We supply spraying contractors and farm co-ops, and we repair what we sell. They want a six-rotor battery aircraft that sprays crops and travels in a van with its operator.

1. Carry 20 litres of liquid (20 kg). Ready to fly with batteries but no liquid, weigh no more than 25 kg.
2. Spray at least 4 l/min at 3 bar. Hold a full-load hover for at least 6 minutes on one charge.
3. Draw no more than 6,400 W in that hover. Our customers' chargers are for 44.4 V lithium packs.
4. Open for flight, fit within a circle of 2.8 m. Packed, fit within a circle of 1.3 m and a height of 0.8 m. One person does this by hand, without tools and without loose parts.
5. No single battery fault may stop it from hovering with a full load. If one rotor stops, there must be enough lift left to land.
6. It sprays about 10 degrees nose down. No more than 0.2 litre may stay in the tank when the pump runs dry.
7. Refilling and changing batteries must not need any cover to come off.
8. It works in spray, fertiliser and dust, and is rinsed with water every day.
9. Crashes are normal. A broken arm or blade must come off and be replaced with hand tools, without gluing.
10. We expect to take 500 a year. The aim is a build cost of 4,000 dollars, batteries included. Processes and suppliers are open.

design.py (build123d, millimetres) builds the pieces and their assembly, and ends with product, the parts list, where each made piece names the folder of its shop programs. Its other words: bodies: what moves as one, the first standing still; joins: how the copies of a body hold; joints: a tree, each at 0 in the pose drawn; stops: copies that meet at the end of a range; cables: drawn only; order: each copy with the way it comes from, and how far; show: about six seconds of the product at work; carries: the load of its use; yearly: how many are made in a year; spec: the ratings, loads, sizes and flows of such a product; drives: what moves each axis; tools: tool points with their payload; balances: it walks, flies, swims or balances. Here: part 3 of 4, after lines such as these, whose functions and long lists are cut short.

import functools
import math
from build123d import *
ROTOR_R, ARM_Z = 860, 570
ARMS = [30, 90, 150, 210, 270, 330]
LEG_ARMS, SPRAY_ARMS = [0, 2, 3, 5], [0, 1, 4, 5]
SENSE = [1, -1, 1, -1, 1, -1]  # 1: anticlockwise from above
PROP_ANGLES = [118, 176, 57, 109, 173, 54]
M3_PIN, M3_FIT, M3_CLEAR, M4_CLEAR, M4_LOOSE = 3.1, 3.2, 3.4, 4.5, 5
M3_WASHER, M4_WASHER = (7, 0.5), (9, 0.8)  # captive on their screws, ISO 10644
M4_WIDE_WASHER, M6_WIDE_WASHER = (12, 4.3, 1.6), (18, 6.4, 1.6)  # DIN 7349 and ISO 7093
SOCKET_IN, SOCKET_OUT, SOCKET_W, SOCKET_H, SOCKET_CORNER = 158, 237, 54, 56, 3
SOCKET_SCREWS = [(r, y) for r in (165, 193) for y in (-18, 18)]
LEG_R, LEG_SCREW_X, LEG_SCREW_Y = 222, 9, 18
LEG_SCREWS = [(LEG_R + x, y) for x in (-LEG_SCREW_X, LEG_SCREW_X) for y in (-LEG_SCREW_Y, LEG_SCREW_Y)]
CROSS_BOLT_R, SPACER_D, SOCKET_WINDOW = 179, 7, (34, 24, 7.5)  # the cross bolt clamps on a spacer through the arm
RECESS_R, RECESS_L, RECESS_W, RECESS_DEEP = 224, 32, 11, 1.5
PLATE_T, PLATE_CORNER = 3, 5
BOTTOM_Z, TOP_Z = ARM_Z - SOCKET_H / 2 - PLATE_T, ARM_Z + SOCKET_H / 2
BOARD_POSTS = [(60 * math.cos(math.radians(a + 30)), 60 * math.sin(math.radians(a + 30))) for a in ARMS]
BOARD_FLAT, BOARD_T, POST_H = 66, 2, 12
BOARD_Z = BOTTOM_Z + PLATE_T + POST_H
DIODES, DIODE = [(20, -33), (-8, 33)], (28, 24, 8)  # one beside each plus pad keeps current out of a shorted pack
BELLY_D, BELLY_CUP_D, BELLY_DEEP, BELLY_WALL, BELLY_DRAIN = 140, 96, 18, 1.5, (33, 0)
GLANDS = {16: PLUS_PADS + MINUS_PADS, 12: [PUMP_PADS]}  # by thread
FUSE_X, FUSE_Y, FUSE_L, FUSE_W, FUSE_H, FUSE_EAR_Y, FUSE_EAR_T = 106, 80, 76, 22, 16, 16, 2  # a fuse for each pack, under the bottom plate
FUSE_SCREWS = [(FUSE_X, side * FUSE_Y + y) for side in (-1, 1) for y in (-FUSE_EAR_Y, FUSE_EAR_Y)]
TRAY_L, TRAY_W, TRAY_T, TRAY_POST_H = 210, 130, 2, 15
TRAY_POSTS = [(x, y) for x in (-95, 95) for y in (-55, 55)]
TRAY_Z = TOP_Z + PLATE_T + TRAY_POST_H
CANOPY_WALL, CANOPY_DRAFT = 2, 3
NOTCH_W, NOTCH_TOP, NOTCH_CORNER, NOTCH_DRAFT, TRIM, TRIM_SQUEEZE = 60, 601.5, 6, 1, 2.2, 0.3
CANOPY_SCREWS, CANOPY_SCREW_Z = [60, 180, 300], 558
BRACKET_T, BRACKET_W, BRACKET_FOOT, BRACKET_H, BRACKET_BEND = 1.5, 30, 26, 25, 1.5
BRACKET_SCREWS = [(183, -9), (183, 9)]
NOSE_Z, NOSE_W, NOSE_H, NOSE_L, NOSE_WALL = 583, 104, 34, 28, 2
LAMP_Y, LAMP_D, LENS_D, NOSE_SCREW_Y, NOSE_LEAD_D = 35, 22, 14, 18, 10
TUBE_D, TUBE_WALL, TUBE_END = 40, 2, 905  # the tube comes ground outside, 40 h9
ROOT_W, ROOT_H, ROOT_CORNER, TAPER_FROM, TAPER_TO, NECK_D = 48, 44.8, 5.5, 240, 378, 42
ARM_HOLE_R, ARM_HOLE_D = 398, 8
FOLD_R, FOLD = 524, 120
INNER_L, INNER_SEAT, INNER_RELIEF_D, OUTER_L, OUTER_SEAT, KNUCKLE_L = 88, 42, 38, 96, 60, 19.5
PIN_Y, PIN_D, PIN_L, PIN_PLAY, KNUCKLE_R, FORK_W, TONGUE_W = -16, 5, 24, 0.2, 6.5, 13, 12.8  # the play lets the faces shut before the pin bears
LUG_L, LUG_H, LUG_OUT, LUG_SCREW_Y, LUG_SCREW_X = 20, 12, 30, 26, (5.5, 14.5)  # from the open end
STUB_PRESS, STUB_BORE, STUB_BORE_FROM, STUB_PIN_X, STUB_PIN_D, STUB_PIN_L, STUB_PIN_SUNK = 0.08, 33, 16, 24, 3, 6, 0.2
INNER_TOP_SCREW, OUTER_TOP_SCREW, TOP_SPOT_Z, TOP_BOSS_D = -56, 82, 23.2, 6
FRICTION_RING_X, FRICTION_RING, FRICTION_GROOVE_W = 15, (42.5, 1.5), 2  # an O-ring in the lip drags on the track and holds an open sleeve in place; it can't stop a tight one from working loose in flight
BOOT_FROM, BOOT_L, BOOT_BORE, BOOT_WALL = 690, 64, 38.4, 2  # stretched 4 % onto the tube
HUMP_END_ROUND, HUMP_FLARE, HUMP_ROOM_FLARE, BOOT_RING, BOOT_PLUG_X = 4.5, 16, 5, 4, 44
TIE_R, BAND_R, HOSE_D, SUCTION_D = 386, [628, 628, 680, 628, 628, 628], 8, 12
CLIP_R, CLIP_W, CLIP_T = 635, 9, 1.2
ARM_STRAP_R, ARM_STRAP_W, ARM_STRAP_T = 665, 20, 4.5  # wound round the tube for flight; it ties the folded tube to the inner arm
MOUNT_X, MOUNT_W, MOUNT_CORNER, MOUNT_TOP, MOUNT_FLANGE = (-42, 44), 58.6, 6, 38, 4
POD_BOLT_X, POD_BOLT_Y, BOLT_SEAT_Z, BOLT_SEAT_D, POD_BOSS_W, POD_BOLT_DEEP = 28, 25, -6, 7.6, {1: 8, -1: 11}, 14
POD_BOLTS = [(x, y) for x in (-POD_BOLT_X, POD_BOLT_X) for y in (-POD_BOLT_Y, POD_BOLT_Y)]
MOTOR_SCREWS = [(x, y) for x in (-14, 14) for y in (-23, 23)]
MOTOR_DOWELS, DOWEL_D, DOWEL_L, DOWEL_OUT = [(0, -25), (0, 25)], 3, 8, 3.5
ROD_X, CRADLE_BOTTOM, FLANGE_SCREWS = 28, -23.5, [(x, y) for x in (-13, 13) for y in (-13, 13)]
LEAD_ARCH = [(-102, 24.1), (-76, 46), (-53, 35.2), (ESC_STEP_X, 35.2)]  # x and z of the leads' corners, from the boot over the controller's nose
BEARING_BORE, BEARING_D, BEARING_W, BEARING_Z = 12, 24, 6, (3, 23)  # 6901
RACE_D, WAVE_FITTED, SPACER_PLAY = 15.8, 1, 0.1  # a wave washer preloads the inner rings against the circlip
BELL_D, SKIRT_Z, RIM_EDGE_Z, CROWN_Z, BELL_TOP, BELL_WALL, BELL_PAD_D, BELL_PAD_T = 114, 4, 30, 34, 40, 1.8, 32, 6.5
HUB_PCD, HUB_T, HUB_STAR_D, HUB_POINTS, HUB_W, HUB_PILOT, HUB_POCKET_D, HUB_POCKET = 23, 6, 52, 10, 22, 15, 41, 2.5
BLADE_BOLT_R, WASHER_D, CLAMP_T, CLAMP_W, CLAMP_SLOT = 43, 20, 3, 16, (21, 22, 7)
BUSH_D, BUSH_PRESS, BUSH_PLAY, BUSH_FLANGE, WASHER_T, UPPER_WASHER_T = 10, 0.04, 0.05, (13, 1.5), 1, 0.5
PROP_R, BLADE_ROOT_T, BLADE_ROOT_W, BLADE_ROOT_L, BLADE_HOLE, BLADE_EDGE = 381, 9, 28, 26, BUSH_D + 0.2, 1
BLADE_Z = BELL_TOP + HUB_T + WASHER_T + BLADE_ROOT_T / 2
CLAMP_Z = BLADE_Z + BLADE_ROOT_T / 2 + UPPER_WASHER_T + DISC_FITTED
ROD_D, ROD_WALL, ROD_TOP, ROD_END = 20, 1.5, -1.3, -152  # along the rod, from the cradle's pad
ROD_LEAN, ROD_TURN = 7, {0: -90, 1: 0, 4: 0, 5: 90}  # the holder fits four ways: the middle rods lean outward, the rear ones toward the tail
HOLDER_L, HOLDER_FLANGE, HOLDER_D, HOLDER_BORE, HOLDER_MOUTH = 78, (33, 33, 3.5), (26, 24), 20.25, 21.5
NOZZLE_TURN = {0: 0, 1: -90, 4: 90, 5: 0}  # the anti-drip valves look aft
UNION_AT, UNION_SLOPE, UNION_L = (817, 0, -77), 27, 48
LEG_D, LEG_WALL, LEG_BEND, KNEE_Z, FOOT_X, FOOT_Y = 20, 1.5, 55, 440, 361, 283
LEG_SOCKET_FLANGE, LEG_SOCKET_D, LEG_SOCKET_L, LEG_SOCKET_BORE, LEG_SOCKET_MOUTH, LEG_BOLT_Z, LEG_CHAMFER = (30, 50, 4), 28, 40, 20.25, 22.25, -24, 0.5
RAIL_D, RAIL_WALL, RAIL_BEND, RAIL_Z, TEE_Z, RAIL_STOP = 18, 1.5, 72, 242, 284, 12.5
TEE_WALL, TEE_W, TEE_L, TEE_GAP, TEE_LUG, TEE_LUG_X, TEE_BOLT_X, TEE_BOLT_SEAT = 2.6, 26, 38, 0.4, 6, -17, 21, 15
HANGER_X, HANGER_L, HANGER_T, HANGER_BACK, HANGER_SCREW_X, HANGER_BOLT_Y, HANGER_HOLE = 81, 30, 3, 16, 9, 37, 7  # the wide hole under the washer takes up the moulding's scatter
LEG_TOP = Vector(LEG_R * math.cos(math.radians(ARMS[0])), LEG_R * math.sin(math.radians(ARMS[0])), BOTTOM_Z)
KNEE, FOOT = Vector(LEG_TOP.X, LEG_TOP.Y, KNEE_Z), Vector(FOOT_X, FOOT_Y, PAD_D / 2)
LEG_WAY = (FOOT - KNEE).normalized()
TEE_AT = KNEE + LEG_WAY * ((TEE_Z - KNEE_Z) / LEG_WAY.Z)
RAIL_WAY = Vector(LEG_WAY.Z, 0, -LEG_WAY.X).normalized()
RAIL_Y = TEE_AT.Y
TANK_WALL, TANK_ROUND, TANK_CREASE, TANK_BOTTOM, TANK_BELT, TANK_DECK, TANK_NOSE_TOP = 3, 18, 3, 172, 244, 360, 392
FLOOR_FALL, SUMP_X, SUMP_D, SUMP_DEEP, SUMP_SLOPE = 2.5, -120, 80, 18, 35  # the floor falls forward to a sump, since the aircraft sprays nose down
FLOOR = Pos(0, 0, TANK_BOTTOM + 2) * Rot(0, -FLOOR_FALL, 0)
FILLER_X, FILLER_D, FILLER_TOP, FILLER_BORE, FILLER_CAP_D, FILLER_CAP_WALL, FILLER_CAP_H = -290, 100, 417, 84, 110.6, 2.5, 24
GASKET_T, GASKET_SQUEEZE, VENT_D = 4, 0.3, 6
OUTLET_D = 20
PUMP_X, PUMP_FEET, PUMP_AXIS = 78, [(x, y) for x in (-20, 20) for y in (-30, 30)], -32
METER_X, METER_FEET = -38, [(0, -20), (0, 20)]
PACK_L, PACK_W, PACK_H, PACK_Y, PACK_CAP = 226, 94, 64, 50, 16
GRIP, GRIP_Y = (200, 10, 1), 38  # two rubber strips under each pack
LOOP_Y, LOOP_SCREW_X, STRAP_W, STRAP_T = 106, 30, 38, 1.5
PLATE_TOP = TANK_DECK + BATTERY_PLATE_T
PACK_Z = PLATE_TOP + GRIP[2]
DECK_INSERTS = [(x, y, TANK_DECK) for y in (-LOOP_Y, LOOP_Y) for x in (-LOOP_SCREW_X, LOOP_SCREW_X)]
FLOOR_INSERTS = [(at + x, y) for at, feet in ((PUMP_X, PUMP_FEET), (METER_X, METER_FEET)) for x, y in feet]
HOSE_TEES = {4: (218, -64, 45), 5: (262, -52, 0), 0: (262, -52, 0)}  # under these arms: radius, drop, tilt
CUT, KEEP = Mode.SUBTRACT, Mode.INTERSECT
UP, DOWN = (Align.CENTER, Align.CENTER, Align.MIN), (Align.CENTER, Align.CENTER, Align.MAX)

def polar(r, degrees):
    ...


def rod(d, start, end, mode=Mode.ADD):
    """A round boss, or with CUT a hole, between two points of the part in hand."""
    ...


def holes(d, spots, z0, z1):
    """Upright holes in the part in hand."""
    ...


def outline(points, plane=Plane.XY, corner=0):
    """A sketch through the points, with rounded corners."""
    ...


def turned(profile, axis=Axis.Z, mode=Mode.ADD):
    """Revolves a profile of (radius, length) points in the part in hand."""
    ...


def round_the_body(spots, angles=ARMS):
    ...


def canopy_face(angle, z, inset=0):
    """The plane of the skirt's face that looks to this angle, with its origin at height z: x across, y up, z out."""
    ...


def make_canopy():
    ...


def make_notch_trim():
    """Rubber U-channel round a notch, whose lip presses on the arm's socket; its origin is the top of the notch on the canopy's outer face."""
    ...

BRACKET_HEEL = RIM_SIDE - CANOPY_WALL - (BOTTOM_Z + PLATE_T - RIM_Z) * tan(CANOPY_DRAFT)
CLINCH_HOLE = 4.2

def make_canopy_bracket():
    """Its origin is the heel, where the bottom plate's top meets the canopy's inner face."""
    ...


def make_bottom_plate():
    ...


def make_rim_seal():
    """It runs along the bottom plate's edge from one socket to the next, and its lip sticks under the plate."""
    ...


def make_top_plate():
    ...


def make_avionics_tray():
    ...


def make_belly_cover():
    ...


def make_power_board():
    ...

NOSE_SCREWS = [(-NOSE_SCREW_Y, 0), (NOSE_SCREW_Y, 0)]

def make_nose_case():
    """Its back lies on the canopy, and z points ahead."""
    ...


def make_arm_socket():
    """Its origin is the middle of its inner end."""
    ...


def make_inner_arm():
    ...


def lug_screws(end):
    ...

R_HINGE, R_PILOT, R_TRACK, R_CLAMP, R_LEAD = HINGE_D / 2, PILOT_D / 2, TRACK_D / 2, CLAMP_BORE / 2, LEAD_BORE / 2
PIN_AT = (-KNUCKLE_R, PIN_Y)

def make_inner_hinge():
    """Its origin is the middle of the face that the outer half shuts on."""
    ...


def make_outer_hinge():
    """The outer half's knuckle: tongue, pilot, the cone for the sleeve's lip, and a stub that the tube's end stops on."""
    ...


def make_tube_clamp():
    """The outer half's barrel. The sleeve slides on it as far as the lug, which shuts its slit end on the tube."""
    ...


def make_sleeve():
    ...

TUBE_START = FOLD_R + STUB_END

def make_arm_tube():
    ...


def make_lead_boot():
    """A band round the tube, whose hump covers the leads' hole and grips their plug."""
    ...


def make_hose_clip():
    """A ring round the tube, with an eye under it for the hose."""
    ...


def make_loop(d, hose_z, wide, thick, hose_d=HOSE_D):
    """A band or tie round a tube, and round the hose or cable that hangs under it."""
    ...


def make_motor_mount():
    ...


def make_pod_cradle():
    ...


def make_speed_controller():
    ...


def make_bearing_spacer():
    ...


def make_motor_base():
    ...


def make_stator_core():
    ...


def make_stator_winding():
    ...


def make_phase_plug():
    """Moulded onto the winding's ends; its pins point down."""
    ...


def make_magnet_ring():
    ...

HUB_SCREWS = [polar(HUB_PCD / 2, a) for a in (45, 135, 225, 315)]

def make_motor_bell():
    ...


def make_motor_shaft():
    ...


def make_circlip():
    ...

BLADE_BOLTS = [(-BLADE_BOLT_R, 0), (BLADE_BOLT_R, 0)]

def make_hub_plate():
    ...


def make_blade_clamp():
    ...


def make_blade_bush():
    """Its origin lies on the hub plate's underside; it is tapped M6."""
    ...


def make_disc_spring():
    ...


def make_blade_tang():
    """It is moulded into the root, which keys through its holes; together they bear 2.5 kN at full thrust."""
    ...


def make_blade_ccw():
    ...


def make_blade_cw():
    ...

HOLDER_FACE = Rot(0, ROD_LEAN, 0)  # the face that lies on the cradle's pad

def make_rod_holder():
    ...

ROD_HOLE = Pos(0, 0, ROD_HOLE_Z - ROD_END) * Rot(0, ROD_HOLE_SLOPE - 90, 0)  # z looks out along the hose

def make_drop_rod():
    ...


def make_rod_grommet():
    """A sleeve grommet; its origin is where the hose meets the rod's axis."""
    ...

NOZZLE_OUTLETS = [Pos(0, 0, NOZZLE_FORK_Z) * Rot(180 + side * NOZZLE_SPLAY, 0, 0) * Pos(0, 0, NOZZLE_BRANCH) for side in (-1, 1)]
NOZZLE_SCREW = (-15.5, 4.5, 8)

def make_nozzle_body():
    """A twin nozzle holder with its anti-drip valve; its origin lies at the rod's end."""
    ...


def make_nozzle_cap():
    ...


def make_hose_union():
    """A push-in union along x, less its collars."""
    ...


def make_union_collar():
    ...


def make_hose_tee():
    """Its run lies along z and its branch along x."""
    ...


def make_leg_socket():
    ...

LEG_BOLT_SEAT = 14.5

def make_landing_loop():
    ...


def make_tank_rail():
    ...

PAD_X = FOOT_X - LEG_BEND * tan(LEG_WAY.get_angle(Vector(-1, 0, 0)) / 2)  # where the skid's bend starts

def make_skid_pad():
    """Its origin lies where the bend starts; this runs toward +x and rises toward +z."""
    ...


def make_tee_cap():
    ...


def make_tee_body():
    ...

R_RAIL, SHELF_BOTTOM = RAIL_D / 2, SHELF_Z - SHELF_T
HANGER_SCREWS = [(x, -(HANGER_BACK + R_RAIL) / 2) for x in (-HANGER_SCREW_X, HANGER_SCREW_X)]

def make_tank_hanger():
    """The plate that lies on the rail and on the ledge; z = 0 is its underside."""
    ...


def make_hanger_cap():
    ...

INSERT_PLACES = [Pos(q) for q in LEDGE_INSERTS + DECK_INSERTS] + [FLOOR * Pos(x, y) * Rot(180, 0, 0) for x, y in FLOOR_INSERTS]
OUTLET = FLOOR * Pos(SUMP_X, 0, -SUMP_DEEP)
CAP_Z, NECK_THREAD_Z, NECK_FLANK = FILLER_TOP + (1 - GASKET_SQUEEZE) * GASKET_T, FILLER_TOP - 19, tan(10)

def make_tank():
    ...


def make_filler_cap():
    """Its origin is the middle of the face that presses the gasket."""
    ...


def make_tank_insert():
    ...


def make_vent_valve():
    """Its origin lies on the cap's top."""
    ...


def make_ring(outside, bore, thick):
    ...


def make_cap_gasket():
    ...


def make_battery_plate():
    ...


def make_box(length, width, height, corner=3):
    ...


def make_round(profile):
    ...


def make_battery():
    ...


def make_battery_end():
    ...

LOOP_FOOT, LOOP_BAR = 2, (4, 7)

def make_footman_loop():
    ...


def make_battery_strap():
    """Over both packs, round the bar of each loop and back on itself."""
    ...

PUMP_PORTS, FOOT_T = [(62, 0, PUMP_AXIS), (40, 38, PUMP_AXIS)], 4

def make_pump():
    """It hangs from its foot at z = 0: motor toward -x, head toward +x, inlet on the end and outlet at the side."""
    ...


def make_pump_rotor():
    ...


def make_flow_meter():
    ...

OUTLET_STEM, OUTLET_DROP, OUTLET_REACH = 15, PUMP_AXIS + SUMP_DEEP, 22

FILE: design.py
def make_strainer():
    """A barbed elbow with a mesh finger that stays within the sump; its origin lies on the sump's underside and its hose leaves toward +x."""
    r, barb = OUTLET_STEM / 2, TANK_WALL + 2
    with BuildPart() as p:
        turned([(0, SUMP_DEEP), (r - 1, SUMP_DEEP), (r, SUMP_DEEP - 1), (r, barb + 2), (r + 0.7, barb), (r, barb), (r, -2), (11, -2), (11, -5), (8.5, -5), (8.5, OUTLET_DROP - 8.5), (0, OUTLET_DROP - 8.5)])
        rod(16, (0, 0, OUTLET_DROP), (OUTLET_REACH, 0, OUTLET_DROP))
        holes(11, [(0, 0)], OUTLET_DROP - 5.5, SUMP_DEEP - 2)
        rod(SUCTION_D - 3, (0, 0, OUTLET_DROP), (OUTLET_REACH, 0, OUTLET_DROP), CUT)
        with Locations((0, 0, barb + 0.5)):
            Box(2 * OUTLET_STEM, 5, 9, align=UP, mode=CUT)
            Box(5, 2 * OUTLET_STEM, 9, align=UP, mode=CUT)
    return p.part


def make_grommet(hole, bore, wall, lip):
    """It sits in a wall that runs from z = 0 upward."""
    return make_round([(bore / 2, -2), (hole / 2 + lip, -2), (hole / 2 + lip, 0), (hole / 2, 0), (hole / 2, wall), (hole / 2 + lip / 2, wall), (hole / 2, wall + 2), (bore / 2, wall + 2)])


def make_hexagon(flats, bore, length):
    """A tapped spacer or a plain nut."""
    with BuildPart() as p:
        with BuildSketch():
            RegularPolygon(flats / 2, 6, major_radius=False)
            Circle(bore / 2, mode=CUT)
        extrude(amount=length)
    return p.part


GLAND_NUT_T = 5


def make_gland(d, cable):
    """Its thread points to -z."""
    flats, high = d + 3, {12: 22, 16: 25}[d]
    with BuildPart() as p:
        add(make_hexagon(flats, cable, 3.5))
        turned([(cable / 2, -8), (d / 2, -8), (d / 2, 0), (0.4 * flats, 0), (0.4 * flats, 5.5), (0.555 * flats, 5.5), (0.555 * flats, high - 5), (0.4 * flats, high), (cable / 2, high)])
    return p.part


XT60 = (16, 15.6, 8.2)  # each half: long, wide, high


def make_xt60(socket):
    """Its origin lies under the mating face; the socket lies toward -x, and the plug enters it from +x."""
    length, wide, high = XT60
    key = [(-wide / 2, 0), (wide / 2 - 2.5, 0), (wide / 2, 2.5), (wide / 2, high - 2.5), (wide / 2 - 2.5, high), (-wide / 2, high)]
    with BuildPart() as p:
        extrude(outline(key, Plane.YZ), length, dir=(-1 if socket else 1, 0, 0))
        for y in (-3.6, 3.6):
            rod(3.5, (0, y, high / 2), (-7, y, high / 2), CUT if socket else Mode.ADD)
    return p.part


def make_screw(kind, d, length):
    """ISO 4762 cap, ISO 7380 button or pan-head tapping screw; the shank points to -z."""
    head, high = {"cap": ({3: 5.5, 4: 7, 6: 10}.get(d), d), "button": (1.9 * d, 0.55 * d), "tapping": (5.5, 2.4)}[kind]
    top = [(head / 2 - 0.09 * d, high), (head / 2, 0.9 * high)] if kind == "cap" else [(0.39 * d, high), (0.45 * head, 0.42 * high), (head / 2, 0.15 * high)]
    with BuildPart() as p:
        turned([(0, high), *top, (head / 2, 0), (d / 2, 0), (d / 2, 0.12 * d - length), (0.38 * d, -length), (0, -length)])
        with BuildSketch(Plane.XY.offset(high)):
            RegularPolygon((0.41 if kind == "cap" else 0.32) * d, 6, major_radius=False)
        extrude(amount=-0.55 * high, mode=CUT)
    return p.part


def make_washer_screw(d, length, washer):
    """A cap screw with its captive washer; the origin lies under the washer."""
    with BuildPart() as p:
        with Locations((0, 0, washer[1])):
            add(make_screw("cap", d, length))
        Cylinder(washer[0] / 2, washer[1], align=UP)
    return p.part


def make_pin(d, length, lead):
    return make_round([(0, 0), (d / 2 - 0.3, 0), (d / 2, lead), (d / 2, length - lead), (d / 2 - 0.3, length), (0, length)])


def make_o_ring(bore, cord):
    with BuildPart() as p:
        Torus((bore + cord) / 2, cord / 2)
    return p.part


SIGNAL_PLUG, SIGNAL_PLUG_IN = (9, 8, 4), 4


def make_signal_plug():
    """Its origin lies on the face of its socket, and x points out; one corner is cut for a key."""
    length, wide, high = SIGNAL_PLUG
    key = [(-wide / 2, -high / 2), (wide / 2, -high / 2), (wide / 2, high / 2 - 1), (wide / 2 - 1, high / 2), (-wide / 2, high / 2)]
    with BuildPart() as p:
        extrude(outline(key, Plane.YZ.offset(-SIGNAL_PLUG_IN)), length, dir=(1, 0, 0))
    return p.part


def make_flight_controller():
    with BuildPart() as p:
        add(make_box(*AUTOPILOT))
        with Locations(*SIGNAL_SOCKETS):
            add(make_signal_plug(), mode=CUT)
    return p.part


def make_receiver_mast():
    return make_round([(0, 0), (17, 0), (17, 2), (5, 3), (5, 10), (3, 10), (3, MAST_H - 9), (5, MAST_H - 9), (5, MAST_H - 3), (17, MAST_H - 2), (17, MAST_H), (0, MAST_H)])


def make_locknut(d):
    flats, body, high = {3: (5.5, 2.4, 4), 4: (7, 3.2, 5)}[d]
    with BuildPart() as p:
        with BuildSketch():
            RegularPolygon(flats / 2, 6, major_radius=False)
        extrude(amount=body)
        Cylinder(0.47 * flats, high, align=UP)
        holes(d, [(0, 0)], 0, high)
    return p.part


# ================================================================ where each copy stands
def seat(point, way=(0, 0, 1)):
    """A place whose z looks this way."""
    return Plane(tuple(point), z_dir=way).location


def downward(spots, z):
    """Places for screws that go in from above."""
    return [Pos(x, y, z) for x, y in spots]


def upward(spots, z):
    return [Pos(x, y, z) * Rot(180, 0, 0) for x, y in spots]


def on(frames, *places):
    return [frame * place for frame in frames for place in places or [Pos()]]


ARM = [Rot(0, 0, a) * Pos(0, 0, ARM_Z) for a in ARMS]
HINGE, POD = on(ARM, Pos(FOLD_R)), on(ARM, Pos(ROTOR_R))
MOTOR = on(POD, Pos(0, 0, MOUNT_TOP))
ROTOR = [motor * Rot(0, 0, prop - a) for motor, prop, a in zip(MOTOR, PROP_ANGLES, ARMS)]
HALF_TURN = [Rot(0, 0, 0), Rot(0, 0, 180)]
BLADE = on(ROTOR, *on(HALF_TURN, Pos(BLADE_BOLT_R, 0, BLADE_Z)))
SPRAY_ARM = [ARM[k] for k in SPRAY_ARMS]
HOLDER_PAD = [POD[k] * Pos(ROD_X, 0, CRADLE_BOTTOM) * Rot(0, 0, ROD_TURN[k]) for k in SPRAY_ARMS]
HOLDER = on(HOLDER_PAD, HOLDER_FACE.inverse())
ROD = [holder * Pos(0, 0, ROD_END) * Rot(0, 0, -ROD_TURN[k]) for holder, k in zip(HOLDER, SPRAY_ARMS)]
NOZZLE = [foot * Rot(0, 0, NOZZLE_TURN[k]) for foot, k in zip(ROD, SPRAY_ARMS)]
UNION = Pos(UNION_AT) * Rot(0, UNION_SLOPE, 0)
HOSE_TEE = [ARM[k] * Pos(r, 0, z) * Rot(tilt - 90, 0, 0) for k, (r, z, tilt) in HOSE_TEES.items()]
LEG = [ARM[k] * Pos(LEG_R, 0, BOTTOM_Z - ARM_Z) for k in LEG_ARMS]
TEE = on(HALF_TURN, *[Plane((s * TEE_AT.X, TEE_AT.Y, TEE_AT.Z), x_dir=(way := Vector(s * RAIL_WAY.X, 0, RAIL_WAY.Z)), z_dir=way.cross(Vector(s * LEG_WAY.X, LEG_WAY.Y, LEG_WAY.Z)) * -s).location for s in (1, -1)])
HANGER = on(HALF_TURN, *[Pos(x, RAIL_Y, RAIL_Z) * Rot(0, 0, 180) for x in (HANGER_X, -HANGER_X)])
BRACKET = [Rot(0, 0, a) * Pos(BRACKET_HEEL, 0, BOTTOM_Z + PLATE_T) for a in CANOPY_SCREWS]
NOSE, BELLY = canopy_face(180, NOSE_Z), Pos(0, 0, BOTTOM_Z) * Rot(180, 0, 0)
XT60_PLACES = [Rot(0, 0, a) * Pos(BOARD_FLAT, 0, BOARD_Z + BOARD_T) for a in ARMS]
PUMP, METER = FLOOR * Pos(PUMP_X) * Rot(0, 0, 180), FLOOR * Pos(METER_X)
TRAY_TOP = TRAY_Z + TRAY_T
AUTOPILOT, MODULE_AT, RECEIVER_AT = (72, 46, 18), (-74, -19), (-74, 19)
GNSS_X, MAST_H = 56, 54  # the compass stands just under the canopy's crown, away from the supply's fields
SOCKET_Z = 7
ARM_SOCKETS = [Pos(polar(30, a)[0], math.copysign(AUTOPILOT[1] / 2, 180 - a), SOCKET_Z) * Rot(0, 0, math.copysign(90, 180 - a)) for a in ARMS]
SIGNAL_SOCKETS = [*ARM_SOCKETS, Pos(-13, AUTOPILOT[1] / 2, SOCKET_Z) * Rot(0, 0, 90), Pos(13, AUTOPILOT[1] / 2, SOCKET_Z) * Rot(0, 0, 90),
                  *[Pos(-AUTOPILOT[0] / 2, y, SOCKET_Z) * Rot(0, 0, 180) for y in (-12, 12)]]
PLUS_X, MINUS_X, PLUG_Y, PLUG_Z, PLUG_L = 196, 211, 76, 350, 44
MAIN_LEAD_D, MAIN_TIE_Z = 8.5, 467  # 16 mm2, tied in pairs to the front of the rear legs
PUMP_PLUG = seat(TEE_AT.rotate(Axis.Z, 180) + Vector(32, 22, -32), (0, 0, 1)) * Rot(0, 90, 0) * Pos(0, 0, -XT60[2] / 2)
TIE_HOSE_Z, BAND_HOSE_Z = -(NECK_D + HOSE_D) / 2, -30
NOSE_PLUG, NOSE_PLUG_AT = (22, 11, 7), (-150, 0, NOSE_Z - 4.5)
PUMP_LEAD_D, PUMP_LEAD_SHIFT = 5, Vector(-10, -10, 0)  # beside the near front leg
PUMP_LEAD_SIDE = PUMP_LEAD_SHIFT - LEG_WAY * PUMP_LEAD_SHIFT.dot(LEG_WAY)
ROD_PORT = on(ROD, ROD_HOLE)
BOOT_PLUG = Pos(BOOT_FROM + BOOT_PLUG_X, 0, LEAD_ARCH[0][1] - XT60[2] / 2)

AT = {
    "Bottom plate": [Pos(0, 0, BOTTOM_Z)],
    "Rim seal": [Rot(0, 0, a - ARMS[0]) * Pos(0, 0, BOTTOM_Z) for a in ARMS],
    "Top plate": [Pos(0, 0, TOP_Z)],
    "Arm socket": on(ARM, Pos(SOCKET_IN)),
    "Inner arm": on(ARM, Pos(SOCKET_IN)),
    "Root screw": on(ARM, Pos(RECESS_R, 0, SOCKET_H / 2 - RECESS_DEEP)),
    "Arm plug": on(ARM, Pos(ARM_HOLE_R, 0, NECK_D / 2)),
    "Cross spacer": on(ARM, seat((CROSS_BOLT_R, -ROOT_W / 2, 0), (0, 1, 0))),
    "Cross bolt": on(ARM, seat((CROSS_BOLT_R, SOCKET_W / 2, 0), (0, 1, 0))),
    "Cross nut": on(ARM, seat((CROSS_BOLT_R, -SOCKET_W / 2, 0), (0, -1, 0))),
    "Bottom screw": upward(round_the_body(SOCKET_SCREWS), BOTTOM_Z),
    "Top screw": downward(round_the_body(SOCKET_SCREWS), TOP_Z + PLATE_T),
    "Belly cover": [BELLY],
    "Main gland": on([BELLY], *downward(GLANDS[16], BELLY_DEEP)),
    "Main gland nut": on([BELLY], *upward(GLANDS[16], BELLY_DEEP - BELLY_WALL)),
    "Pump gland": on([BELLY], *downward(GLANDS[12], BELLY_DEEP)),
    "Pump gland nut": on([BELLY], *upward(GLANDS[12], BELLY_DEEP - BELLY_WALL)),
    "Belly screw": upward(BOARD_POSTS, BOTTOM_Z - BELLY_WALL),
    "Board post": downward(BOARD_POSTS, BOTTOM_Z + PLATE_T),
    "Power board": [Pos(0, 0, BOARD_Z)],
    "Ideal diode": downward(DIODES, BOARD_Z + BOARD_T),
    "Board screw": downward(BOARD_POSTS, BOARD_Z + BOARD_T),
    "Arm power socket": XT60_PLACES,
    "Arm power plug": XT60_PLACES,
    "Tray post": downward(TRAY_POSTS, TOP_Z + PLATE_T),
    "Post screw": upward(TRAY_POSTS, TOP_Z),
    "Avionics tray": [Pos(0, 0, TRAY_Z)],
    "Tray screw": downward(TRAY_POSTS, TRAY_TOP),
    "Flight controller": [Pos(0, 0, TRAY_TOP)],
    "Signal plug": on([Pos(0, 0, TRAY_TOP)], *SIGNAL_SOCKETS),
    "Receiver mast": [Pos(GNSS_X, 0, TRAY_TOP)],
    "Satellite receiver": [Pos(GNSS_X, 0, TRAY_TOP + MAST_H)],
    "Power module": downward([MODULE_AT], TRAY_TOP),

    "Radio receiver": downward([RECEIVER_AT], TRAY_TOP),
    "Canopy bracket": BRACKET,
    "Clinch nut": [canopy_face(a, CANOPY_SCREW_Z) * Pos(0, 0, -CANOPY_WALL - BRACKET_T) * Rot(180, 0, 0) for a in CANOPY_SCREWS],
    "Bracket screw": upward(round_the_body(BRACKET_SCREWS, CANOPY_SCREWS), BOTTOM_Z),
    "Bracket nut": downward(round_the_body(BRACKET_SCREWS, CANOPY_SCREWS), BOTTOM_Z + PLATE_T + BRACKET_T),
    "Canopy": [Pos()],
    "Canopy screw": [canopy_face(a, CANOPY_SCREW_Z) for a in CANOPY_SCREWS],
    "Notch trim": [canopy_face(a, NOTCH_TOP) for a in ARMS],
    "Nose case": [NOSE],
    "Nose screw": on([NOSE], *upward(NOSE_SCREWS, -CANOPY_WALL)),
    "Camera": on([NOSE], Pos(0, 0, NOSE_L - NOSE_WALL)),
    "Lamp": on([NOSE], *downward([(-LAMP_Y, 0), (LAMP_Y, 0)], NOSE_L - NOSE_WALL)),
    "Nose plug": [Pos(NOSE_PLUG_AT)],
    "Inner hinge": HINGE,
    "Outer hinge": HINGE,
    "Sleeve": HINGE,
    "Friction ring": on(HINGE, Pos(FRICTION_RING_X) * Rot(0, 90, 0)),
    "Tube clamp": HINGE,
    "Stub pin": on(HINGE, Pos(STUB_PIN_X, 0, STUB_PIN_SUNK - R_TRACK)),
    "Hinge pin": on(HINGE, Pos(*PIN_AT, -PIN_L / 2)),
    "Inner lug screw": on(HINGE, *downward(lug_screws(-INNER_L), LUG_H / 2)),
    "Outer lug screw": on(HINGE, *downward(lug_screws(OUTER_L), LUG_H / 2)),
    "Inner locating screw": on(HINGE, Pos(INNER_TOP_SCREW, 0, TOP_SPOT_Z)),
    "Outer locating screw": on(HINGE, Pos(OUTER_TOP_SCREW, 0, TOP_SPOT_Z)),
    "Arm tube": on(ARM, Pos(TUBE_START)),
    "Lead boot": on(ARM, Pos(BOOT_FROM)),
    "Motor mount": POD,
    "Pod cradle": POD,
    "Pod bolt": on(POD, *upward(POD_BOLTS, BOLT_SEAT_Z)),
    "Speed controller": POD,
    "Controller socket": on(ARM, BOOT_PLUG),
    "Controller plug": on(ARM, BOOT_PLUG),
    "Motor base": MOTOR,
    "Motor dowel": on(MOTOR, *downward(MOTOR_DOWELS, -DOWEL_OUT)),
    "Motor screw": on(MOTOR, *upward(MOTOR_SCREWS, -MOUNT_FLANGE)),
    "Stator core": MOTOR,
    "Stator winding": MOTOR,
    "Phase plug": MOTOR,
    "Bearing outer ring": on(MOTOR, *[Pos(0, 0, z) for z in BEARING_Z]),
    "Bearing inner ring": on(ROTOR, *[Pos(0, 0, z) for z in BEARING_Z]),
    "Bearing spacer": on(ROTOR, Pos(0, 0, BEARING_Z[0] + BEARING_W)),
    "Wave washer": on(ROTOR, Pos(0, 0, BEARING_Z[1] + BEARING_W)),
    "Motor bell": ROTOR,
    "Magnet ring": ROTOR,
    "Motor shaft": ROTOR,
    "Circlip": on(ROTOR, Pos(0, 0, BEARING_Z[0])),
    "Hub plate": on(ROTOR, Pos(0, 0, BELL_TOP)),
    "Hub screw": on(ROTOR, *downward(HUB_SCREWS, BELL_TOP + HUB_T - HUB_POCKET)),
    "Blade clamp": on(ROTOR, Pos(0, 0, CLAMP_Z)),
    "Blade bush": on(ROTOR, *downward(BLADE_BOLTS, BELL_TOP)),
    "Bolt washer": on(ROTOR, *downward(BLADE_BOLTS, CLAMP_Z + CLAMP_T)),
    "Blade bolt": on(ROTOR, *downward(BLADE_BOLTS, CLAMP_Z + CLAMP_T + M6_WIDE_WASHER[2])),
    "Lower blade washer": on(BLADE, Pos(0, 0, -BLADE_ROOT_T / 2 - WASHER_T)),
    "Upper blade washer": on(BLADE, Pos(0, 0, BLADE_ROOT_T / 2)),
    "Disc spring": on(BLADE, Pos(0, 0, BLADE_ROOT_T / 2 + UPPER_WASHER_T)),
    "Blade tang": BLADE,
    "Blade CCW": [blade for k, blade in enumerate(BLADE) if SENSE[k // 2] > 0],
    "Blade CW": [blade for k, blade in enumerate(BLADE) if SENSE[k // 2] < 0],
    "Rod holder": HOLDER,
    "Holder screw": on(HOLDER_PAD, *upward(FLANGE_SCREWS, -HOLDER_FLANGE[2])),
    "Drop rod": ROD,
    "Rod grommet": ROD_PORT,
    "Nozzle body": NOZZLE,
    "Nozzle screw": on(NOZZLE, seat(NOZZLE_SCREW, (0, 1, 0))),
    "Nozzle cap": on(NOZZLE, *NOZZLE_OUTLETS),
    "Hose union": on(SPRAY_ARM, UNION),
    "Union collar": on(on(SPRAY_ARM, UNION), *on(HALF_TURN, Pos(UNION_L / 2 - 4))),
    "Hose tee": HOSE_TEE,
    "Hose tie": on(SPRAY_ARM, Pos(TIE_R)),
    "Hose clip": on(SPRAY_ARM, Pos(CLIP_R)),
    "Hose band": [ARM[k] * Pos(BAND_R[k]) for k in SPRAY_ARMS],
    "Arm band": [ARM[k] * Pos(BAND_R[k]) for k in range(6) if k not in SPRAY_ARMS],
    "Arm strap": on(ARM, Pos(ARM_STRAP_R)),
    "Leg socket": LEG,
    "Leg screw": on(LEG, *upward([(r - LEG_R, y) for r, y in LEG_SCREWS], -LEG_SOCKET_FLANGE[2])),
    "Leg bolt": on(LEG, seat((LEG_BOLT_SEAT, 0, LEG_BOLT_Z), (1, 0, 0))),
    "Leg nut": on(LEG, seat((-LEG_BOLT_SEAT, 0, LEG_BOLT_Z), (-1, 0, 0))),
    "Landing loop": HALF_TURN,
    "Skid pad": on(HALF_TURN, *[Plane((s * PAD_X, FOOT_Y, FOOT.Z), x_dir=(s, 0, 0), z_dir=(0, -LEG_WAY.Y, -LEG_WAY.Z)).location for s in (1, -1)]),
    "Leg tie": on(HALF_TURN[1:], *[Plane(KNEE + LEG_WAY * run, x_dir=LEG_WAY, z_dir=-PUMP_LEAD_SIDE).location for run in (35, 100)]),
    "Lead tie": [Pos(LEG_TOP.X, side * LEG_TOP.Y, MAIN_TIE_Z) * Rot(0, 90, 0) for side in (-1, 1)],
    "Tank rail": HALF_TURN,
    "Tee cap": TEE,
    "Tee body": on(TEE, Rot(180, 0, 0)),
    "Tee screw": on(TEE, Pos(TEE_LUG_X, 0, TEE_LUG)),
    "Tee bolt": on(TEE, Pos(TEE_BOLT_X, 0, TEE_BOLT_SEAT)),
    "Tank hanger": on(HANGER, Pos(0, 0, R_RAIL)),
    "Hanger cap": HANGER,
    "Hanger screw": on(HANGER, *downward(HANGER_SCREWS, R_RAIL + HANGER_T)),
    "Hanger bolt": on(HANGER, Pos(0, 0, R_RAIL + HANGER_T)),
    "Tank washer": on(HANGER, Pos(0, HANGER_BOLT_Y, R_RAIL + HANGER_T)),
    "Tank screw": on(HANGER, Pos(0, HANGER_BOLT_Y, R_RAIL + HANGER_T + M4_WIDE_WASHER[2])),
    "Tank": [Pos()],
    "Tank insert": INSERT_PLACES,
    "Filler cap": [Pos(FILLER_X, 0, CAP_Z)],
    "Cap gasket": [Pos(FILLER_X, 0, CAP_Z - GASKET_T)],
    "Vent valve": [Pos(FILLER_X, 0, CAP_Z + 4 + FILLER_CAP_WALL)],
    "Outlet grommet": [OUTLET],
    "Strainer": [OUTLET],
    "Flow meter": [METER],
    "Pump": [PUMP],
    "Pump rotor": [PUMP * Pos(0, 0, PUMP_AXIS)],
    "Pump screw": on([FLOOR], *upward(FLOOR_INSERTS, -FOOT_T)),
    "Pump socket": [PUMP_PLUG],
    "Pump plug": [PUMP_PLUG],
    "Battery plate": [Pos(0, 0, TANK_DECK)],
    "Grip strip": downward([(0, side * PACK_Y + y) for side in (-1, 1) for y in (-GRIP_Y, GRIP_Y)], PLATE_TOP),
    "Footman loop": downward([(0, -LOOP_Y), (0, LOOP_Y)], PLATE_TOP),
    "Deck screw": downward([q[:2] for q in DECK_INSERTS], PLATE_TOP + LOOP_FOOT),
    "Battery": downward([(0, -PACK_Y), (0, PACK_Y)], PACK_Z),
    "Battery end": downward([(0, -PACK_Y), (0, PACK_Y)], PACK_Z),
    "Battery strap": [Pos(0, 0, PLATE_TOP)],
    "Main fuse": downward([(FUSE_X, -FUSE_Y), (FUSE_X, FUSE_Y)], BOTTOM_Z),
    "Fuse screw": upward(FUSE_SCREWS, BOTTOM_Z - FUSE_EAR_T),
    "Fuse nut": downward(FUSE_SCREWS, BOTTOM_Z + PLATE_T),
    "Plus plug": downward([(PLUS_X, -PLUG_Y), (PLUS_X, PLUG_Y)], PLUG_Z),
    "Minus plug": downward([(MINUS_X, -PLUG_Y), (MINUS_X, PLUG_Y)], PLUG_Z),
}


def placed(name, shape):
    return [place * shape for place in AT[name]]


def make_bullet_plug():
    half = PLUG_L / 2
    return make_round([(0, -half), (5.5, -half), (6.5, -half + 8), (6.5, -1), (7.2, -1), (7.2, half - 8), (5.5, half), (0, half)])


def make_fuse_holder():
    """It hangs from z = 0, with a lead at each end."""
    with BuildPart() as p:
        Box(FUSE_L - 16, FUSE_W, FUSE_H, align=DOWN)
        fillet(p.edges().filter_by(Axis.Z), 3)
        with BuildSketch():
            SlotCenterToCenter(2 * FUSE_EAR_Y, 10, rotation=90)
        extrude(amount=-FUSE_EAR_T)
        rod(12, (-FUSE_L / 2, 0, -FUSE_H / 2), (FUSE_L / 2, 0, -FUSE_H / 2))
        holes(M3_CLEAR, [(0, -FUSE_EAR_Y), (0, FUSE_EAR_Y)], -FUSE_EAR_T, 0)
    return p.part


if __name__ == "__main__":
    assembly = Compound(children=[
        *placed("Bottom plate", make_bottom_plate()),  # Bottom plate
        *placed("Rim seal", make_rim_seal()),  # Rim seal
        *placed("Top plate", make_top_plate()),  # Top plate
        *placed("Arm socket", make_arm_socket()),  # Arm socket
        *placed("Inner arm", make_inner_arm()),  # Inner arm
        *placed("Root screw", make_screw("button", 4, 8)),  # Root screw
        *placed("Arm plug", make_round([(0, 1.6), (3.5, 1.3), (5.5, 0), (ARM_HOLE_D / 2 + 0.2, 0), (ARM_HOLE_D / 2 + 0.2, -4), (3.4, -5), (0, -5)])),  # Arm plug
        *placed("Cross spacer", make_ring(SPACER_D, 4.3, ROOT_W)),  # Cross spacer
        *placed("Cross bolt", make_screw("cap", 4, 60)),  # Cross bolt
        *placed("Cross nut", make_locknut(4)),  # Cross nut
        *placed("Bottom screw", make_screw("cap", 3, 8)),  # Bottom screw
        *placed("Top screw", make_screw("cap", 3, 8)),  # Top screw
        *placed("Belly cover", make_belly_cover()),  # Belly cover
        *placed("Main gland", make_gland(16, MAIN_LEAD_D + 0.2)),  # Main gland
        *placed("Main gland nut", make_hexagon(20, 16, GLAND_NUT_T)),  # Main gland nut
        *placed("Pump gland", make_gland(12, 5.2)),  # Pump gland
        *placed("Pump gland nut", make_hexagon(17, 12, GLAND_NUT_T)),  # Pump gland nut
        *placed("Belly screw", make_screw("button", 3, 10)),  # Belly screw
        *placed("Board post", make_hexagon(5.5, 3, POST_H)),  # Board post
        *placed("Power board", make_power_board()),  # Power board
        *placed("Ideal diode", make_box(*DIODE, 1.5)),  # Ideal diode
        *placed("Board screw", make_screw("cap", 3, 6)),  # Board screw
        *placed("Arm power socket", make_xt60(True)),  # Arm power socket
        *placed("Arm power plug", make_xt60(False)),  # Arm power plug
        *placed("Tray post", make_hexagon(5.5, 3, TRAY_POST_H)),  # Tray post
        *placed("Post screw", make_screw("cap", 3, 8)),  # Post screw
        *placed("Avionics tray", make_avionics_tray()),  # Avionics tray
        *placed("Tray screw", make_screw("cap", 3, 8)),  # Tray screw
        *placed("Flight controller", make_flight_controller()),  # Flight controller
        *placed("Signal plug", make_signal_plug()),  # Signal plug
        *placed("Receiver mast", make_receiver_mast()),  # Receiver mast
        *placed("Satellite receiver", make_round([(0, 0), (27, 0), (27, 9), (22, 15), (0, 16)])),  # Satellite receiver
        *placed("Power module", make_box(46, 30, 14)),  # Power module
        *placed("Radio receiver", make_box(46, 26, 12)),  # Radio receiver
        *placed("Canopy bracket", make_canopy_bracket()),  # Canopy bracket
        *placed("Clinch nut", make_round([(1.5, -0.9), (CLINCH_HOLE / 2, -0.9), (CLINCH_HOLE / 2, 0), (3.15, 0), (3.15, 1.5), (1.5, 1.5)])),  # Clinch nut
        *placed("Bracket screw", make_screw("button", 3, 10)),  # Bracket screw
        *placed("Bracket nut", make_locknut(3)),  # Bracket nut
        *placed("Canopy", make_canopy()),  # Canopy
        *placed("Canopy screw", make_screw("button", 3, 6)),  # Canopy screw
        *placed("Notch trim", make_notch_trim()),  # Notch trim
        *placed("Nose case", make_nose_case()),  # Nose case
        *placed("Nose screw", make_screw("tapping", 2.9, 9.5)),  # Nose screw
        *placed("Camera", make_round([(0, -16), (11, -16), (11, 0), (LENS_D / 2, 0), (LENS_D / 2, 7), (5, 7), (4.5, 6), (0, 6.8)])),  # Camera
        *placed("Lamp", make_round([(0, -12), (12.5, -12), (12.5, 0), (LAMP_D / 2, 0), (LAMP_D / 2, 2.5), (7, 3.5), (0, 4)])),  # Lamp
        *placed("Nose plug", make_box(*NOSE_PLUG, 1.5)),  # Nose plug
        *placed("Inner hinge", make_inner_hinge()),  # Inner hinge
        *placed("Outer hinge", make_outer_hinge()),  # Outer hinge
        *placed("Sleeve", make_sleeve()),  # Sleeve
        *placed("Friction ring", make_o_ring(*FRICTION_RING)),  # Friction ring
        *placed("Tube clamp", make_tube_clamp()),  # Tube clamp
        *placed("Stub pin", make_pin(STUB_PIN_D, STUB_PIN_L, 0.3)),  # Stub pin
        *placed("Hinge pin", make_pin(PIN_D, PIN_L, 0.8)),  # Hinge pin
        *placed("Inner lug screw", make_screw("cap", 3, 12)),  # Inner lug screw
        *placed("Outer lug screw", make_screw("cap", 3, 12)),  # Outer lug screw
        *placed("Inner locating screw", make_screw("button", 3, 6)),  # Inner locating screw
        *placed("Outer locating screw", make_screw("button", 3, 6)),  # Outer locating screw
        *placed("Arm tube", make_arm_tube()),  # Arm tube
        *placed("Lead boot", make_lead_boot()),  # Lead boot
        *placed("Motor mount", make_motor_mount()),  # Motor mount
        *placed("Pod cradle", make_pod_cradle()),  # Pod cradle
        *placed("Pod bolt", make_screw("cap", 4, 16)),  # Pod bolt
        *placed("Speed controller", make_speed_controller()),  # Speed controller
        *placed("Controller socket", make_xt60(True)),  # Controller socket
        *placed("Controller plug", make_xt60(False)),  # Controller plug
        *placed("Motor base", make_motor_base()),  # Motor base
        *placed("Motor dowel", make_pin(DOWEL_D, DOWEL_L, 0.3)),  # Motor dowel
        *placed("Motor screw", make_screw("cap", 4, 10)),  # Motor screw
        *placed("Stator core", make_stator_core()),  # Stator core
        *placed("Stator winding", make_stator_winding()),  # Stator winding
        *placed("Phase plug", make_phase_plug()),  # Phase plug
        *placed("Bearing outer ring", make_ring(BEARING_D, 16.4, BEARING_W)),  # Bearing outer ring
        *placed("Bearing inner ring", make_ring(RACE_D, BEARING_BORE, BEARING_W)),  # Bearing inner ring
        *placed("Bearing spacer", make_bearing_spacer()),  # Bearing spacer
        *placed("Wave washer", make_ring(RACE_D, BEARING_BORE + 0.2, WAVE_FITTED)),  # Wave washer
        *placed("Motor bell", make_motor_bell()),  # Motor bell
        *placed("Magnet ring", make_magnet_ring()),  # Magnet ring
        *placed("Motor shaft", make_motor_shaft()),  # Motor shaft
        *placed("Circlip", make_circlip()),  # Circlip
        *placed("Hub plate", make_hub_plate()),  # Hub plate
        *placed("Hub screw", make_screw("button", 4, 10)),  # Hub screw
        *placed("Blade clamp", make_blade_clamp()),  # Blade clamp
        *placed("Blade bush", make_blade_bush()),  # Blade bush
        *placed("Bolt washer", make_ring(*M6_WIDE_WASHER)),  # Bolt washer
        *placed("Blade bolt", make_screw("cap", 6, 12)),  # Blade bolt
        *placed("Lower blade washer", make_ring(WASHER_D, BLADE_HOLE, WASHER_T)),  # Lower blade washer
        *placed("Upper blade washer", make_ring(WASHER_D, BLADE_HOLE, UPPER_WASHER_T)),  # Upper blade washer
        *placed("Disc spring", make_disc_spring()),  # Disc spring
        *placed("Blade tang", make_blade_tang()),  # Blade tang
        *placed("Blade CCW", make_blade_ccw()),  # Blade CCW
        *placed("Blade CW", make_blade_cw()),  # Blade CW
        *placed("Rod holder", make_rod_holder()),  # Rod holder
        *placed("Holder screw", make_washer_screw(3, 10, M3_WASHER)),  # Holder screw
        *placed("Drop rod", make_drop_rod()),  # Drop rod
        *placed("Rod grommet", make_rod_grommet()),  # Rod grommet
        *placed("Nozzle body", make_nozzle_body()),  # Nozzle body
        *placed("Nozzle screw", make_screw("button", 3, 10)),  # Nozzle screw
        *placed("Nozzle cap", make_nozzle_cap()),  # Nozzle cap
        *placed("Hose union", make_hose_union()),  # Hose union
        *placed("Union collar", make_union_collar()),  # Union collar
        *placed("Hose tee", make_hose_tee()),  # Hose tee
        *placed("Hose tie", make_loop(NECK_D, TIE_HOSE_Z, 3.6, 1)),  # Hose tie
        *placed("Hose clip", make_hose_clip()),  # Hose clip
        *placed("Hose band", make_loop(TUBE_D, BAND_HOSE_Z, 3, 1.5)),  # Hose band
        *placed("Arm band", make_loop(TUBE_D, 0, 3, 1.5)),  # Arm band
        *placed("Arm strap", make_loop(TUBE_D, 0, ARM_STRAP_W, ARM_STRAP_T)),  # Arm strap
        *placed("Leg socket", make_leg_socket()),  # Leg socket
        *placed("Leg screw", make_washer_screw(4, 12, M4_WASHER)),  # Leg screw
        *placed("Leg bolt", make_screw("cap", 4, 35)),  # Leg bolt
        *placed("Leg nut", make_locknut(4)),  # Leg nut
        *placed("Landing loop", make_landing_loop()),  # Landing loop
        *placed("Skid pad", make_skid_pad()),  # Skid pad
        *placed("Leg tie", make_loop(LEG_D, -PUMP_LEAD_SIDE.length, 3.6, 1, PUMP_LEAD_D)),  # Leg tie
        *placed("Lead tie", make_loop(LEG_D, -LEG_D / 2 - 1.5 * MAIN_LEAD_D, 4.8, 1.2, MAIN_LEAD_D)),  # Lead tie
        *placed("Tank rail", make_tank_rail()),  # Tank rail
        *placed("Tee cap", make_tee_cap()),  # Tee cap
        *placed("Tee body", make_tee_body()),  # Tee body
        *placed("Tee screw", make_screw("cap", 3, 12)),  # Tee screw
        *placed("Tee bolt", make_screw("cap", 3, 30)),  # Tee bolt
        *placed("Tank hanger", make_tank_hanger()),  # Tank hanger
        *placed("Hanger cap", make_hanger_cap()),  # Hanger cap
        *placed("Hanger screw", make_screw("button", 3, 10)),  # Hanger screw
        *placed("Hanger bolt", make_screw("button", 3, 30)),  # Hanger bolt
        *placed("Tank washer", make_ring(*M4_WIDE_WASHER)),  # Tank washer
        *placed("Tank screw", make_screw("button", 4, 10)),  # Tank screw
        *placed("Tank", make_tank()),  # Tank
        *placed("Tank insert", make_tank_insert()),  # Tank insert
        *placed("Filler cap", make_filler_cap()),  # Filler cap
        *placed("Cap gasket", make_cap_gasket()),  # Cap gasket
        *placed("Vent valve", make_vent_valve()),  # Vent valve
        *placed("Outlet grommet", make_grommet(OUTLET_D, OUTLET_STEM - 1, TANK_WALL, 3)),  # Outlet grommet
        *placed("Strainer", make_strainer()),  # Strainer
        *placed("Flow meter", make_flow_meter()),  # Flow meter
        *placed("Pump", make_pump()),  # Pump
        *placed("Pump rotor", make_pump_rotor()),  # Pump rotor
        *placed("Pump screw", make_screw("cap", 4, 10)),  # Pump screw
        *placed("Pump socket", make_xt60(True)),  # Pump socket
        *placed("Pump plug", make_xt60(False)),  # Pump plug
        *placed("Battery plate", make_battery_plate()),  # Battery plate
        *placed("Grip strip", make_box(*GRIP, 1)),  # Grip strip
        *placed("Footman loop", make_footman_loop()),  # Footman loop
        *placed("Deck screw", make_screw("button", 4, 10)),  # Deck screw
        *placed("Battery", make_battery()),  # Battery
        *placed("Battery end", make_battery_end()),  # Battery end
        *placed("Battery strap", make_battery_strap()),  # Battery strap
        *placed("Main fuse", make_fuse_holder()),  # Main fuse
        *placed("Fuse screw", make_screw("button", 3, 10)),  # Fuse screw
        *placed("Fuse nut", make_locknut(3)),  # Fuse nut
        *placed("Plus plug", make_bullet_plug()),  # Plus plug
        *placed("Minus plug", make_bullet_plug()),  # Minus plug
    ])


# ================================================================ pieces
def made(name, material, finish, **more):
    return {name: {"folder": name.lower().replace(" ", "_"), "material": material, "finish": finish, **more}}


def bought(name, what, finish, material, grams, **more):
    return {name: {"bought": what, "finish": finish, "material": material, "grams": grams, **more}}


def standard(what, *names, finish="stainless steel"):
    return {name: {"bought": what, "finish": finish} for name in names}


def thread(male, d, pitch, start, end):
    return {"male": male, "d": d, "pitch": pitch, "from": list(start), "to": list(end)}


ALU, PROFILE, DIE_CAST, NYLON = "aluminium 6061-T6", "aluminium 6063-T6", "aluminium A380", "PA6-GF30"
CARBON = "phenolic laminate"
ANODISED, POWDER, SATIN, BLACK, SMOKE, DARK_STEEL = "#26272b anodised", "#141416 paint", "#2c2d33 paint", "#202124 plastic", "#3b3c42 plastic", "blackened steel"
STATOR = "wound outrunner stator 80 x 17, 24 slots, 120 rpm/V, 60 V 80 A, with its three-pole plug"
PUMP_UNIT, PACK = "diaphragm pump 5 l/min with relief valve, brushless motor 44.4 V 60 W and 60 V driver", "lithium polymer pack 44.4 V 11 Ah 25C with protection and thermistor"
NOZZLE_UNIT, UNION_UNIT = "twin flat-fan nozzle with anti-drip valve, for 8 mm hose", "push-in union 8 mm"  # 110-015 tips: eight give 4.7 l/min at 3 bar

pieces = {
    **made("Bottom plate", CARBON, BLACK), **made("Top plate", CARBON, BLACK), **made("Avionics tray", CARBON, BLACK),
    **made("Arm socket", PROFILE, ANODISED), **made("Inner arm", NYLON, SMOKE),
    **made("Belly cover", "ABS", BLACK), **made("Power board", "FR4", "green plastic"),
    **made("Canopy bracket", "aluminium 5052-H32", "aluminium"), **made("Canopy", "ABS", "#0a6cf0 paint"), **made("Nose case", "ABS", BLACK),
    **made("Inner hinge", ALU, ANODISED), **made("Outer hinge", ALU, ANODISED), **made("Sleeve", ALU, ANODISED), **made("Tube clamp", ALU, ANODISED),
    **made("Arm tube", CARBON, SMOKE), **made("Lead boot", "rubber EPDM", "black rubber"),
    **made("Motor mount", DIE_CAST, SATIN), **made("Pod cradle", DIE_CAST, SATIN),
    **made("Motor base", ALU, ANODISED), **made("Motor bell", DIE_CAST, SATIN), **made("Motor shaft", "stainless steel 303", "stainless steel"),
    **made("Bearing spacer", ALU, "aluminium"), **made("Hub plate", ALU, ANODISED), **made("Blade clamp", ALU, ANODISED), **made("Blade tang", ALU, ANODISED), **made("Blade bush", "stainless steel 303", "stainless steel"),
    **made("Blade CCW", NYLON, "#565866 plastic"), **made("Blade CW", NYLON, "#565866 plastic"),
    **made("Rod holder", NYLON, BLACK), **made("Drop rod", CARBON, BLACK),
    **made("Leg socket", NYLON, BLACK), **made("Landing loop", ALU, POWDER), **made("Tank rail", ALU, POWDER), **made("Skid pad", "foam", "#35353b rubber"),
    **made("Tee cap", DIE_CAST, POWDER), **made("Tee body", DIE_CAST, POWDER), **made("Tank hanger", ALU, ANODISED), **made("Hanger cap", PROFILE, ANODISED),
    **made("Tank", "HDPE", "#f2f1f4 plastic"), **made("Filler cap", "PP", BLACK), **made("Battery plate", "aluminium 5052-H32", ANODISED),
    **made("Cap gasket", "foam", "black rubber"),  # closed-cell EPDM
    # Every screw in a metal thread is set with medium thread locker; the others have nylon-insert nuts.
    **standard("ISO4762 M3x6", "Board screw"), **standard("ISO4762 M3x8", "Bottom screw", "Top screw", "Post screw", "Tray screw"),
    **standard("ISO4762 M3x12", "Inner lug screw", "Outer lug screw", "Tee screw"), **standard("ISO4762 M3x30", "Tee bolt"),
    **standard("ISO4762 M4x10", "Motor screw", "Pump screw"), **standard("ISO4762 M4x16", "Pod bolt"),
    **standard("ISO4762 M4x35", "Leg bolt"), **standard("ISO4762 M4x60", "Cross bolt"), **standard("ISO4762 M6x12", "Blade bolt", finish=DARK_STEEL),
    **standard("ISO7380 M3x6", "Inner locating screw", "Outer locating screw"), **standard("ISO7380 M3x6", "Canopy screw", finish=DARK_STEEL),
    **standard("ISO7380 M3x10", "Belly screw", "Bracket screw", "Fuse screw", "Nozzle screw", "Hanger screw"),
    **standard("ISO7380 M4x8", "Root screw", finish=DARK_STEEL), **standard("ISO7380 M4x10", "Tank screw", "Deck screw", "Hub screw"),
    **standard("ISO7380 M3x30", "Hanger bolt"), **standard("ISO2338 3x6", "Stub pin"), **standard("ISO2338 3x8", "Motor dowel"),
    **standard("TAPPING 2.9x9.5", "Nose screw"), **standard("CLINCH M3", "Clinch nut"), **standard("ORING 42.5x1.5", "Friction ring", finish="black rubber"),
    **standard("ISO10511 M3", "Bracket nut", "Fuse nut"), **standard("ISO10511 M4", "Leg nut", "Cross nut"),
    **bought("Holder screw", "cap screw M3 x 10 with captive washer, ISO 10644", "stainless steel", "stainless steel 304", 1.1, threads=[thread(True, 3, 0.5, (0, 0, 0), (0, 0, M3_WASHER[1] - 10))]),
    **bought("Leg screw", "cap screw M4 x 12 with captive washer, ISO 10644", "stainless steel", "stainless steel 304", 2.5, threads=[thread(True, 4, 0.7, (0, 0, 0), (0, 0, M4_WASHER[1] - 12))]),
    **bought("Bolt washer", "wide washer ISO 7093 M6", DARK_STEEL, "stainless steel 304", 2.8), **bought("Tank washer", "thick washer DIN 7349 M4", DARK_STEEL, "stainless steel 304", 1.2),
    **standard("INSERT M4x8", "Tank insert", finish="brass"),
    **bought("Wave washer", "wave spring washer 12.2 x 15.8 x 0.25, free height 1.8, 50 N at 1", "stainless steel", "stainless spring steel 301", 0.2),
    **standard("GLAND M16", "Main gland", finish=BLACK), **standard("GLAND M12", "Pump gland", finish=BLACK),
    **standard("BEARING 6901", "Bearing outer ring", "Bearing inner ring"),
    **bought("Hinge pin", "hardened dowel pin ISO 8734 5 m6 x 24", "stainless steel", "stainless steel 420", 3.6),
    **bought("Cross spacer", "plain spacer 7 x 4.3 x 48", "aluminium", ALU, 3.1),
    **bought("Main gland nut", "nylon lock nut M16 x 1.5", BLACK, "PA6", 0.9, threads=[thread(False, 16, 1.5, (0, 0, 0), (0, 0, GLAND_NUT_T))]),
    **bought("Pump gland nut", "nylon lock nut M12 x 1.5", BLACK, "PA6", 0.8, threads=[thread(False, 12, 1.5, (0, 0, 0), (0, 0, GLAND_NUT_T))]),
    **bought("Board post", "hexagon spacer M3 x 12", "stainless steel", "stainless steel 303", 1.8, threads=[thread(False, 3, 0.5, (0, 0, 0), (0, 0, POST_H))]),
    **bought("Tray post", "hexagon spacer M3 x 15", "stainless steel", "stainless steel 303", 2.3, threads=[thread(False, 3, 0.5, (0, 0, 0), (0, 0, TRAY_POST_H))]),
    **bought("Circlip", "circlip DIN 471 12 x 1", "stainless steel", "stainless spring steel 301", 0.5, flexible=True),
    **bought("Lower blade washer", "PTFE washer 10.2 x 20 x 1", BLACK, "PTFE", 0.5), **bought("Upper blade washer", "acetal washer 10.2 x 20 x 0.5", BLACK, "acetal (POM)", 0.2),

    **bought("Disc spring", "disc spring DIN 2093 C20, 20 x 10.2 x 0.5, free height 1.15", "stainless steel", "stainless spring steel 301", 0.9),
    **bought("Stator core", STATOR, "steel", "electrical steel M270-35A", 200), **bought("Stator winding", STATOR, "copper", "copper", 100), **bought("Phase plug", STATOR, BLACK, "PA6", 5),
    **bought("Magnet ring", "outrunner rotor ring 90 x 81 x 19 with 28 magnets", "steel", "mild steel S235", 140),
    **bought("Speed controller", "potted field-oriented speed controller 60 V 80 A, supply limited to 55 A, with supply leads, phase sockets and position lamps", "#33302e plastic", "PC", 110),
    **bought("Controller socket", "sealed XT60 socket 60 A with signal pins", BLACK, "PA6", 4),
    **bought("Controller plug", "sealed XT60 plug 60 A with signal pins", BLACK, "PA6", 4), **bought("Signal plug", "keyed latching plug, 4-way, 1.25 pitch", "white plastic", "PA6", 0.3),
    **bought("Flight controller", "spraying flight controller 5 V 2 W with gyroscopes and barometer", "#4a4c52 plastic", "ABS", 90),
    **bought("Satellite receiver", "satellite receiver with compass 5 V 0.5 W", BLACK, "ABS", 45), **bought("Receiver mast", "self-adhesive antenna mast 54 mm", BLACK, "PA6", 8),
    **bought("Power module", "power module 75 V to 5 V 3 A with voltage sensing", BLACK, "ABS", 40),
    **bought("Radio receiver", "radio receiver and video link 2.4 GHz 5 V 1 W", BLACK, "ABS", 20),
    **bought("Camera", "pilot's camera 12 V 1.5 W", BLACK, "ABS", 14), **bought("Lamp", "LED lamp 12 V 1.5 W", "#d9dcc8 plastic", "PC", 9), **bought("Nose plug", "keyed plug pair, 4-way, 3 A", BLACK, "PA6", 2),
    **bought("Arm power socket", "XT60 board socket 60 A", "#f0b020 plastic", "PA6", 4), **bought("Arm power plug", "XT60 plug 60 A", "#f0b020 plastic", "PA6", 4),
    **bought("Ideal diode", "ideal diode with status line: controller and four 80 V 1 milliohm transistors under an aluminium heat spreader", "aluminium", ALU, 14),
    **bought("Pump socket", "XT60 socket with signal pins", "#f0a020 plastic", "PA6", 4), **bought("Pump plug", "XT60 plug with signal pins", "#f0a020 plastic", "PA6", 4),
    **bought("Plus plug", "8 mm anti-spark bullet plug pair 200 A, red, socket on the pack", "#c8202c plastic", "PA6", 22),
    **bought("Minus plug", "8 mm bullet plug pair 200 A, black, pin on the pack", BLACK, "PA6", 19),
    **bought("Main fuse", "bolt-down fuse 175 A 70 V in a covered holder", BLACK, "PA6", 30),
    **bought("Battery", PACK, "#3d5878 plastic", "PVC", 2440), **bought("Battery end", PACK, BLACK, "ABS", 60),
    **bought("Battery strap", "hook-and-loop strap 38 mm", "black fabric", "fabric", 18, flexible=True), **bought("Footman loop", "footman loop 38 mm", DARK_STEEL, "stainless steel 304", 11),
    **bought("Rod grommet", "sleeve grommet 11 x 8", "black rubber", "rubber EPDM", 1.4), **bought("Outlet grommet", "tank grommet 20 x 15", "black rubber", "rubber FKM", 2),
    **bought("Arm plug", "blanking plug 8 mm", "black rubber", "rubber EPDM", 0.4), **bought("Vent valve", "two-way duckbill vent valve for a 6 mm hole", "black rubber", "rubber FKM", 0.5),
    **bought("Notch trim", "rubber edge trim with a sealing lip, for 2 mm sheet", "black rubber", "rubber EPDM", 4),
    **bought("Rim seal", "self-adhesive closed-cell EPDM angle strip 6 x 8", "black rubber", "foam", 1), **bought("Grip strip", "self-adhesive rubber strip 10 x 1", "black rubber", "rubber EPDM", 2.3),
    **bought("Pump", PUMP_UNIT, BLACK, "PA6-GF30", 290), **bought("Pump rotor", PUMP_UNIT, "stainless steel", "stainless steel 420", 90),
    **bought("Flow meter", "turbine flow meter 5 V, for 12 mm hose", BLACK, "acetal (POM)", 45), **bought("Strainer", "barbed tank elbow with mesh strainer, for 12 mm hose", BLACK, "PP", 10),
    **bought("Nozzle body", NOZZLE_UNIT, BLACK, "acetal (POM)", 60, threads=[thread(False, 3, 0.5, (NOZZLE_SCREW[0], -0.5, NOZZLE_SCREW[2]), (NOZZLE_SCREW[0], -NOZZLE_SCREW[1], NOZZLE_SCREW[2]))]),
    **bought("Nozzle cap", NOZZLE_UNIT, "#12c08a plastic", "acetal (POM)", 9),
    **bought("Hose union", UNION_UNIT, BLACK, "acetal (POM)", 8), **bought("Union collar", UNION_UNIT, "#2c56d0 plastic", "acetal (POM)", 0.6),
    **bought("Hose tee", "push-in tee 8 mm", "white plastic", "acetal (POM)", 11), **bought("Hose tie", "cable tie 3.6 x 200", BLACK, "PA6", 0.8, flexible=True),
    **bought("Leg tie", "cable tie 3.6 x 150", BLACK, "PA6", 0.6, flexible=True), **bought("Lead tie", "cable tie 4.8 x 160", BLACK, "PA6", 1, flexible=True),
    **bought("Hose clip", "strap clip for 40 mm tube and 8 mm hose", BLACK, "PA6", 2, flexible=True),
    **bought("Hose band", "rubber band 50 mm", "#e0b868 rubber", "rubber NR", 0.7), **bought("Arm band", "rubber band 40 mm", "#e0b868 rubber", "rubber NR", 0.6),
    **bought("Arm strap", "hook-and-loop strap 20 x 450 with an eye", "black fabric", "fabric", 10, flexible=True),
}


def every(*names):
    return [f"{name}-{k + 1}" for name in names for k in range(len(AT[name]))]
